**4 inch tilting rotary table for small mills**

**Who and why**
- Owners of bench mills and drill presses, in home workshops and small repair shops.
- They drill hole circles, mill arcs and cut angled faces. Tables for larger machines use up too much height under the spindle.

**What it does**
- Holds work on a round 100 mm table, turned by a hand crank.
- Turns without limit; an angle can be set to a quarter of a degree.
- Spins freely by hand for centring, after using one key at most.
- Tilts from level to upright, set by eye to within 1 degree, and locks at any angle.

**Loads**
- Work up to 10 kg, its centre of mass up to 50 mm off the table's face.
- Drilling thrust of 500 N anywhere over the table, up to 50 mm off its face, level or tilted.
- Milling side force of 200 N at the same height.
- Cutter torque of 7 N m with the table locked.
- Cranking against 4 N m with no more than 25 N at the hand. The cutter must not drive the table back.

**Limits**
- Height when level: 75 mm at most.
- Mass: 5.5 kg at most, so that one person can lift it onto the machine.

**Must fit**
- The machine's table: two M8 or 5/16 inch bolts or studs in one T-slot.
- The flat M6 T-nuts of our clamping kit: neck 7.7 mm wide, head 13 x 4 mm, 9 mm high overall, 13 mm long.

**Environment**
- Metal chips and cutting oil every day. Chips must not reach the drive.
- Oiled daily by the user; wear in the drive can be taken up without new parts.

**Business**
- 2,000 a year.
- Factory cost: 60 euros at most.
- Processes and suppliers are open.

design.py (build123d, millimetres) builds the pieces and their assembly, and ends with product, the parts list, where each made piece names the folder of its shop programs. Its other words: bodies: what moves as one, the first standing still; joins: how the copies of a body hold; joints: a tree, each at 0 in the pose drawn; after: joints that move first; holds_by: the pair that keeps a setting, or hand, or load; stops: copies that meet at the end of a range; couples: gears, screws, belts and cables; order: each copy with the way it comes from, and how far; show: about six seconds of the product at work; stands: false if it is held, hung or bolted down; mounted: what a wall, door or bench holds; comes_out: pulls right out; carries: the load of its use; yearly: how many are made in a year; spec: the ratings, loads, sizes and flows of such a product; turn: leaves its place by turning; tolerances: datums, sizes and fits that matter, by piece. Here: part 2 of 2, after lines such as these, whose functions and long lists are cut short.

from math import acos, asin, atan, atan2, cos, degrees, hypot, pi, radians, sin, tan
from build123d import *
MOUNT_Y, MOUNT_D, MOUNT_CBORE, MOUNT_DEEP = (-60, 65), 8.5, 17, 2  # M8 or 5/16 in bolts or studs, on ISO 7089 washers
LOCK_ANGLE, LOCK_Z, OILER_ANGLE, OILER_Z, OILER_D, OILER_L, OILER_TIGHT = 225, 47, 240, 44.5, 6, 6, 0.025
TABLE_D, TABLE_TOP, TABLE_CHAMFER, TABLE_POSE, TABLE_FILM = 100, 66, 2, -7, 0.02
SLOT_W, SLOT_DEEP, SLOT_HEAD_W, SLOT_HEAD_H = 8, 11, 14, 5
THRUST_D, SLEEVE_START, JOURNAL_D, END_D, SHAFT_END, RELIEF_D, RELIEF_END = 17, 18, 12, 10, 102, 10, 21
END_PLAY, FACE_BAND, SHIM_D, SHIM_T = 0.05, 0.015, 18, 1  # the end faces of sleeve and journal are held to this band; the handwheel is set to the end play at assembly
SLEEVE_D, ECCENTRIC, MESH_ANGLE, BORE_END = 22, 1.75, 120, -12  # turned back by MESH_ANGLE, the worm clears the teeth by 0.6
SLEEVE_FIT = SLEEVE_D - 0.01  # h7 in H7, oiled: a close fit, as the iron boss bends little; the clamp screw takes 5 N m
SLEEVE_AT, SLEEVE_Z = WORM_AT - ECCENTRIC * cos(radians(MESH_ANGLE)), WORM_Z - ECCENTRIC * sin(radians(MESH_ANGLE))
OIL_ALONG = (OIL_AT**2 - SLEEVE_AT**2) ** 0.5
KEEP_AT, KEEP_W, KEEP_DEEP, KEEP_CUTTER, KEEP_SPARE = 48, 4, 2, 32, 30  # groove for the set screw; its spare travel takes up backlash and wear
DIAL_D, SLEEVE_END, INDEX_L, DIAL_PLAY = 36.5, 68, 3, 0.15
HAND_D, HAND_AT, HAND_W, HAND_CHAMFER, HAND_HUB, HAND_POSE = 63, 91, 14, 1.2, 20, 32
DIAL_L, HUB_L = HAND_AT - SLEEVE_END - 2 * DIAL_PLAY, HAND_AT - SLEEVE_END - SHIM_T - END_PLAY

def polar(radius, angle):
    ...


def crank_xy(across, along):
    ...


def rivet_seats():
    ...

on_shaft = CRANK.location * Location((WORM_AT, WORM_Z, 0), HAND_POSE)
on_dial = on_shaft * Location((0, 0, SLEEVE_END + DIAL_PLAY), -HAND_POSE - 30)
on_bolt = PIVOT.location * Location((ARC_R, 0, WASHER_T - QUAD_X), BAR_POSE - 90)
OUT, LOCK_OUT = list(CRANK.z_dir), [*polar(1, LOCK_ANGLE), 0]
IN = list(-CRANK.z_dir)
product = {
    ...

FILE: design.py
    "order": [
        {"put": ["Base-1"]},
        {"group": "rotor", "steps": [{"put": ["Table-1"]}, {"put": ["Worm wheel-1"], "from": [0, 0, -1], "travel": 35}]},
        {"group": "wheel", "steps": [{"put": ["Handwheel-1"]}, {"put": ["Long peg-1", "Short peg-1"], "from": OUT, "travel": 15}]},
        {"group": "crank", "steps": [
            {"put": ["Sleeve-1"]},
            {"put": ["Worm shaft-1"], "from": IN, "travel": 95},
            {"put": ["Thrust washer-1"], "from": OUT, "travel": 40},
            {"put": ["Dial-1"], "from": OUT, "travel": 40},
            {"put": ["@wheel"], "from": OUT, "travel": 40},
            {"put": ["Handwheel screw-1"], "from": list(Plane(on_shaft).x_dir), "travel": 35},
            {"put": ["Dial screw-1"], "from": list(Plane(on_dial).x_dir), "travel": 15}]},
        {"group": "head", "steps": [
            {"put": ["Body-1"]},
            {"put": ["Oiler-1"], "from": [*polar(1, OILER_ANGLE), 0], "travel": 15},
            {"put": ["Bearing outer ring-1", "Bearing inner ring-1"], "from": [0, 0, -1], "travel": 20},
            {"put": ["@rotor"], "from": [0, 0, 1], "travel": 45},
            {"put": ["Flange-1"], "from": [0, 0, -1], "travel": 15},
            {"put": ["Flange screw-1"], "from": [0, 0, -1], "travel": 25},
            {"put": ["Jam screw-1"], "from": [0, 0, 1], "travel": 45},
            {"put": ["@crank"], "turn": {"at": [*crank_xy(SLEEVE_AT, KEEP_AT), SLEEVE_Z], "axis": IN, "angle": MESH_ANGLE}, "from": OUT, "travel": 80},
            {"put": ["Sleeve set screw-1"], "from": [0, 0, -1], "travel": 20},
            {"put": ["Clamp screw-1"], "from": [0, 0, 1], "travel": 35},
            {"put": ["Table lock screw-1"], "from": LOCK_OUT, "travel": 25}]},
        {"put": ["@head"], "from": [0, 0, 1], "travel": 70},
        {"put": ["Tilt pin-1"], "from": [1, 0, 0], "travel": 115},
        {"put": ["Pin set screw-1"], "from": [0, 0, 1], "travel": 40},
        {"put": ["Tilt scale-1"], "from": [-1, 0, 0], "travel": 20},  # slid on its wide holes to the body's index line, with the table level
        {"put": ["Scale rivet-1"], "from": [0, -1, 0], "travel": 15},
        {"put": ["Scale rivet-2"], "from": list(rivet_seats()[1].z_dir), "travel": 15},
        {"put": ["Lock washer-1"], "from": [-1, 0, 0], "travel": 10},
        {"put": ["Tilt lock bolt-1"], "from": [-1, 0, 0], "travel": 35},
        {"put": ["Lock bar-1"], "from": list(Plane(on_bolt).y_dir), "travel": 20},
    ],
    "show": [{"move": {"crank": 1080}, "seconds": 2, "steady": True}, {"move": {"tilt lock": 90}, "seconds": 0.4}, {"move": {"tilt": 60}, "seconds": 1.3},
             {"move": {"tilt lock": 0}, "seconds": 0.4}, {"move": {"crank": 2160}, "seconds": 2, "steady": True}, {"move": {"table lock": 90}, "seconds": 0.4}],
    "tolerances": {
        "Sleeve": {"features": [
            {"at": [-SLEEVE_FIT / 2, 0, OIL_ALONG], "size": "h7"}, *[{"at": [-JOURNAL_D / 2, 0, z], "place": FACE_BAND} for z in (SLEEVE_START, SLEEVE_END)]]},
        "Worm shaft": {"features": [
            {"at": [(d + JOURNAL_D) / 4, 0, z], "place": FACE_BAND} for d, z in ((THRUST_D, SLEEVE_START), (END_D, HAND_AT - HUB_L))]},
    },
    "stands": False,
    "mounted": ["Base-1"],
    "carries": [{"on": ["Table-1"], "newtons": 500}],
    "spec": {
        "size": [182, 178, 66.5], "grams": 4700,
        "mates": [["Table-1", f"maker's low T-slot for flat M6 nuts: throat {SLOT_W}, head room {SLOT_HEAD_W} x {SLOT_HEAD_H}, {SLOT_DEEP} deep"],
                  ["Base-1", f"holes {MOUNT_Y[1] - MOUNT_Y[0]}"]],
        "work": [{"drive": "crank", "by": "hand", "out": "table", "travel": 10, "newtons": 4000}],  # 10 degrees a turn, against 4 N m
        "loads": [{"on": "Table-1", "newtons": 200, "way": [1, 0, 0], "at": [0, 0, TABLE_TOP]}, {"joint": "table", "newton_metres": 8},
                  {"joint": "tilt", "newton_metres": 22}],
    },
}
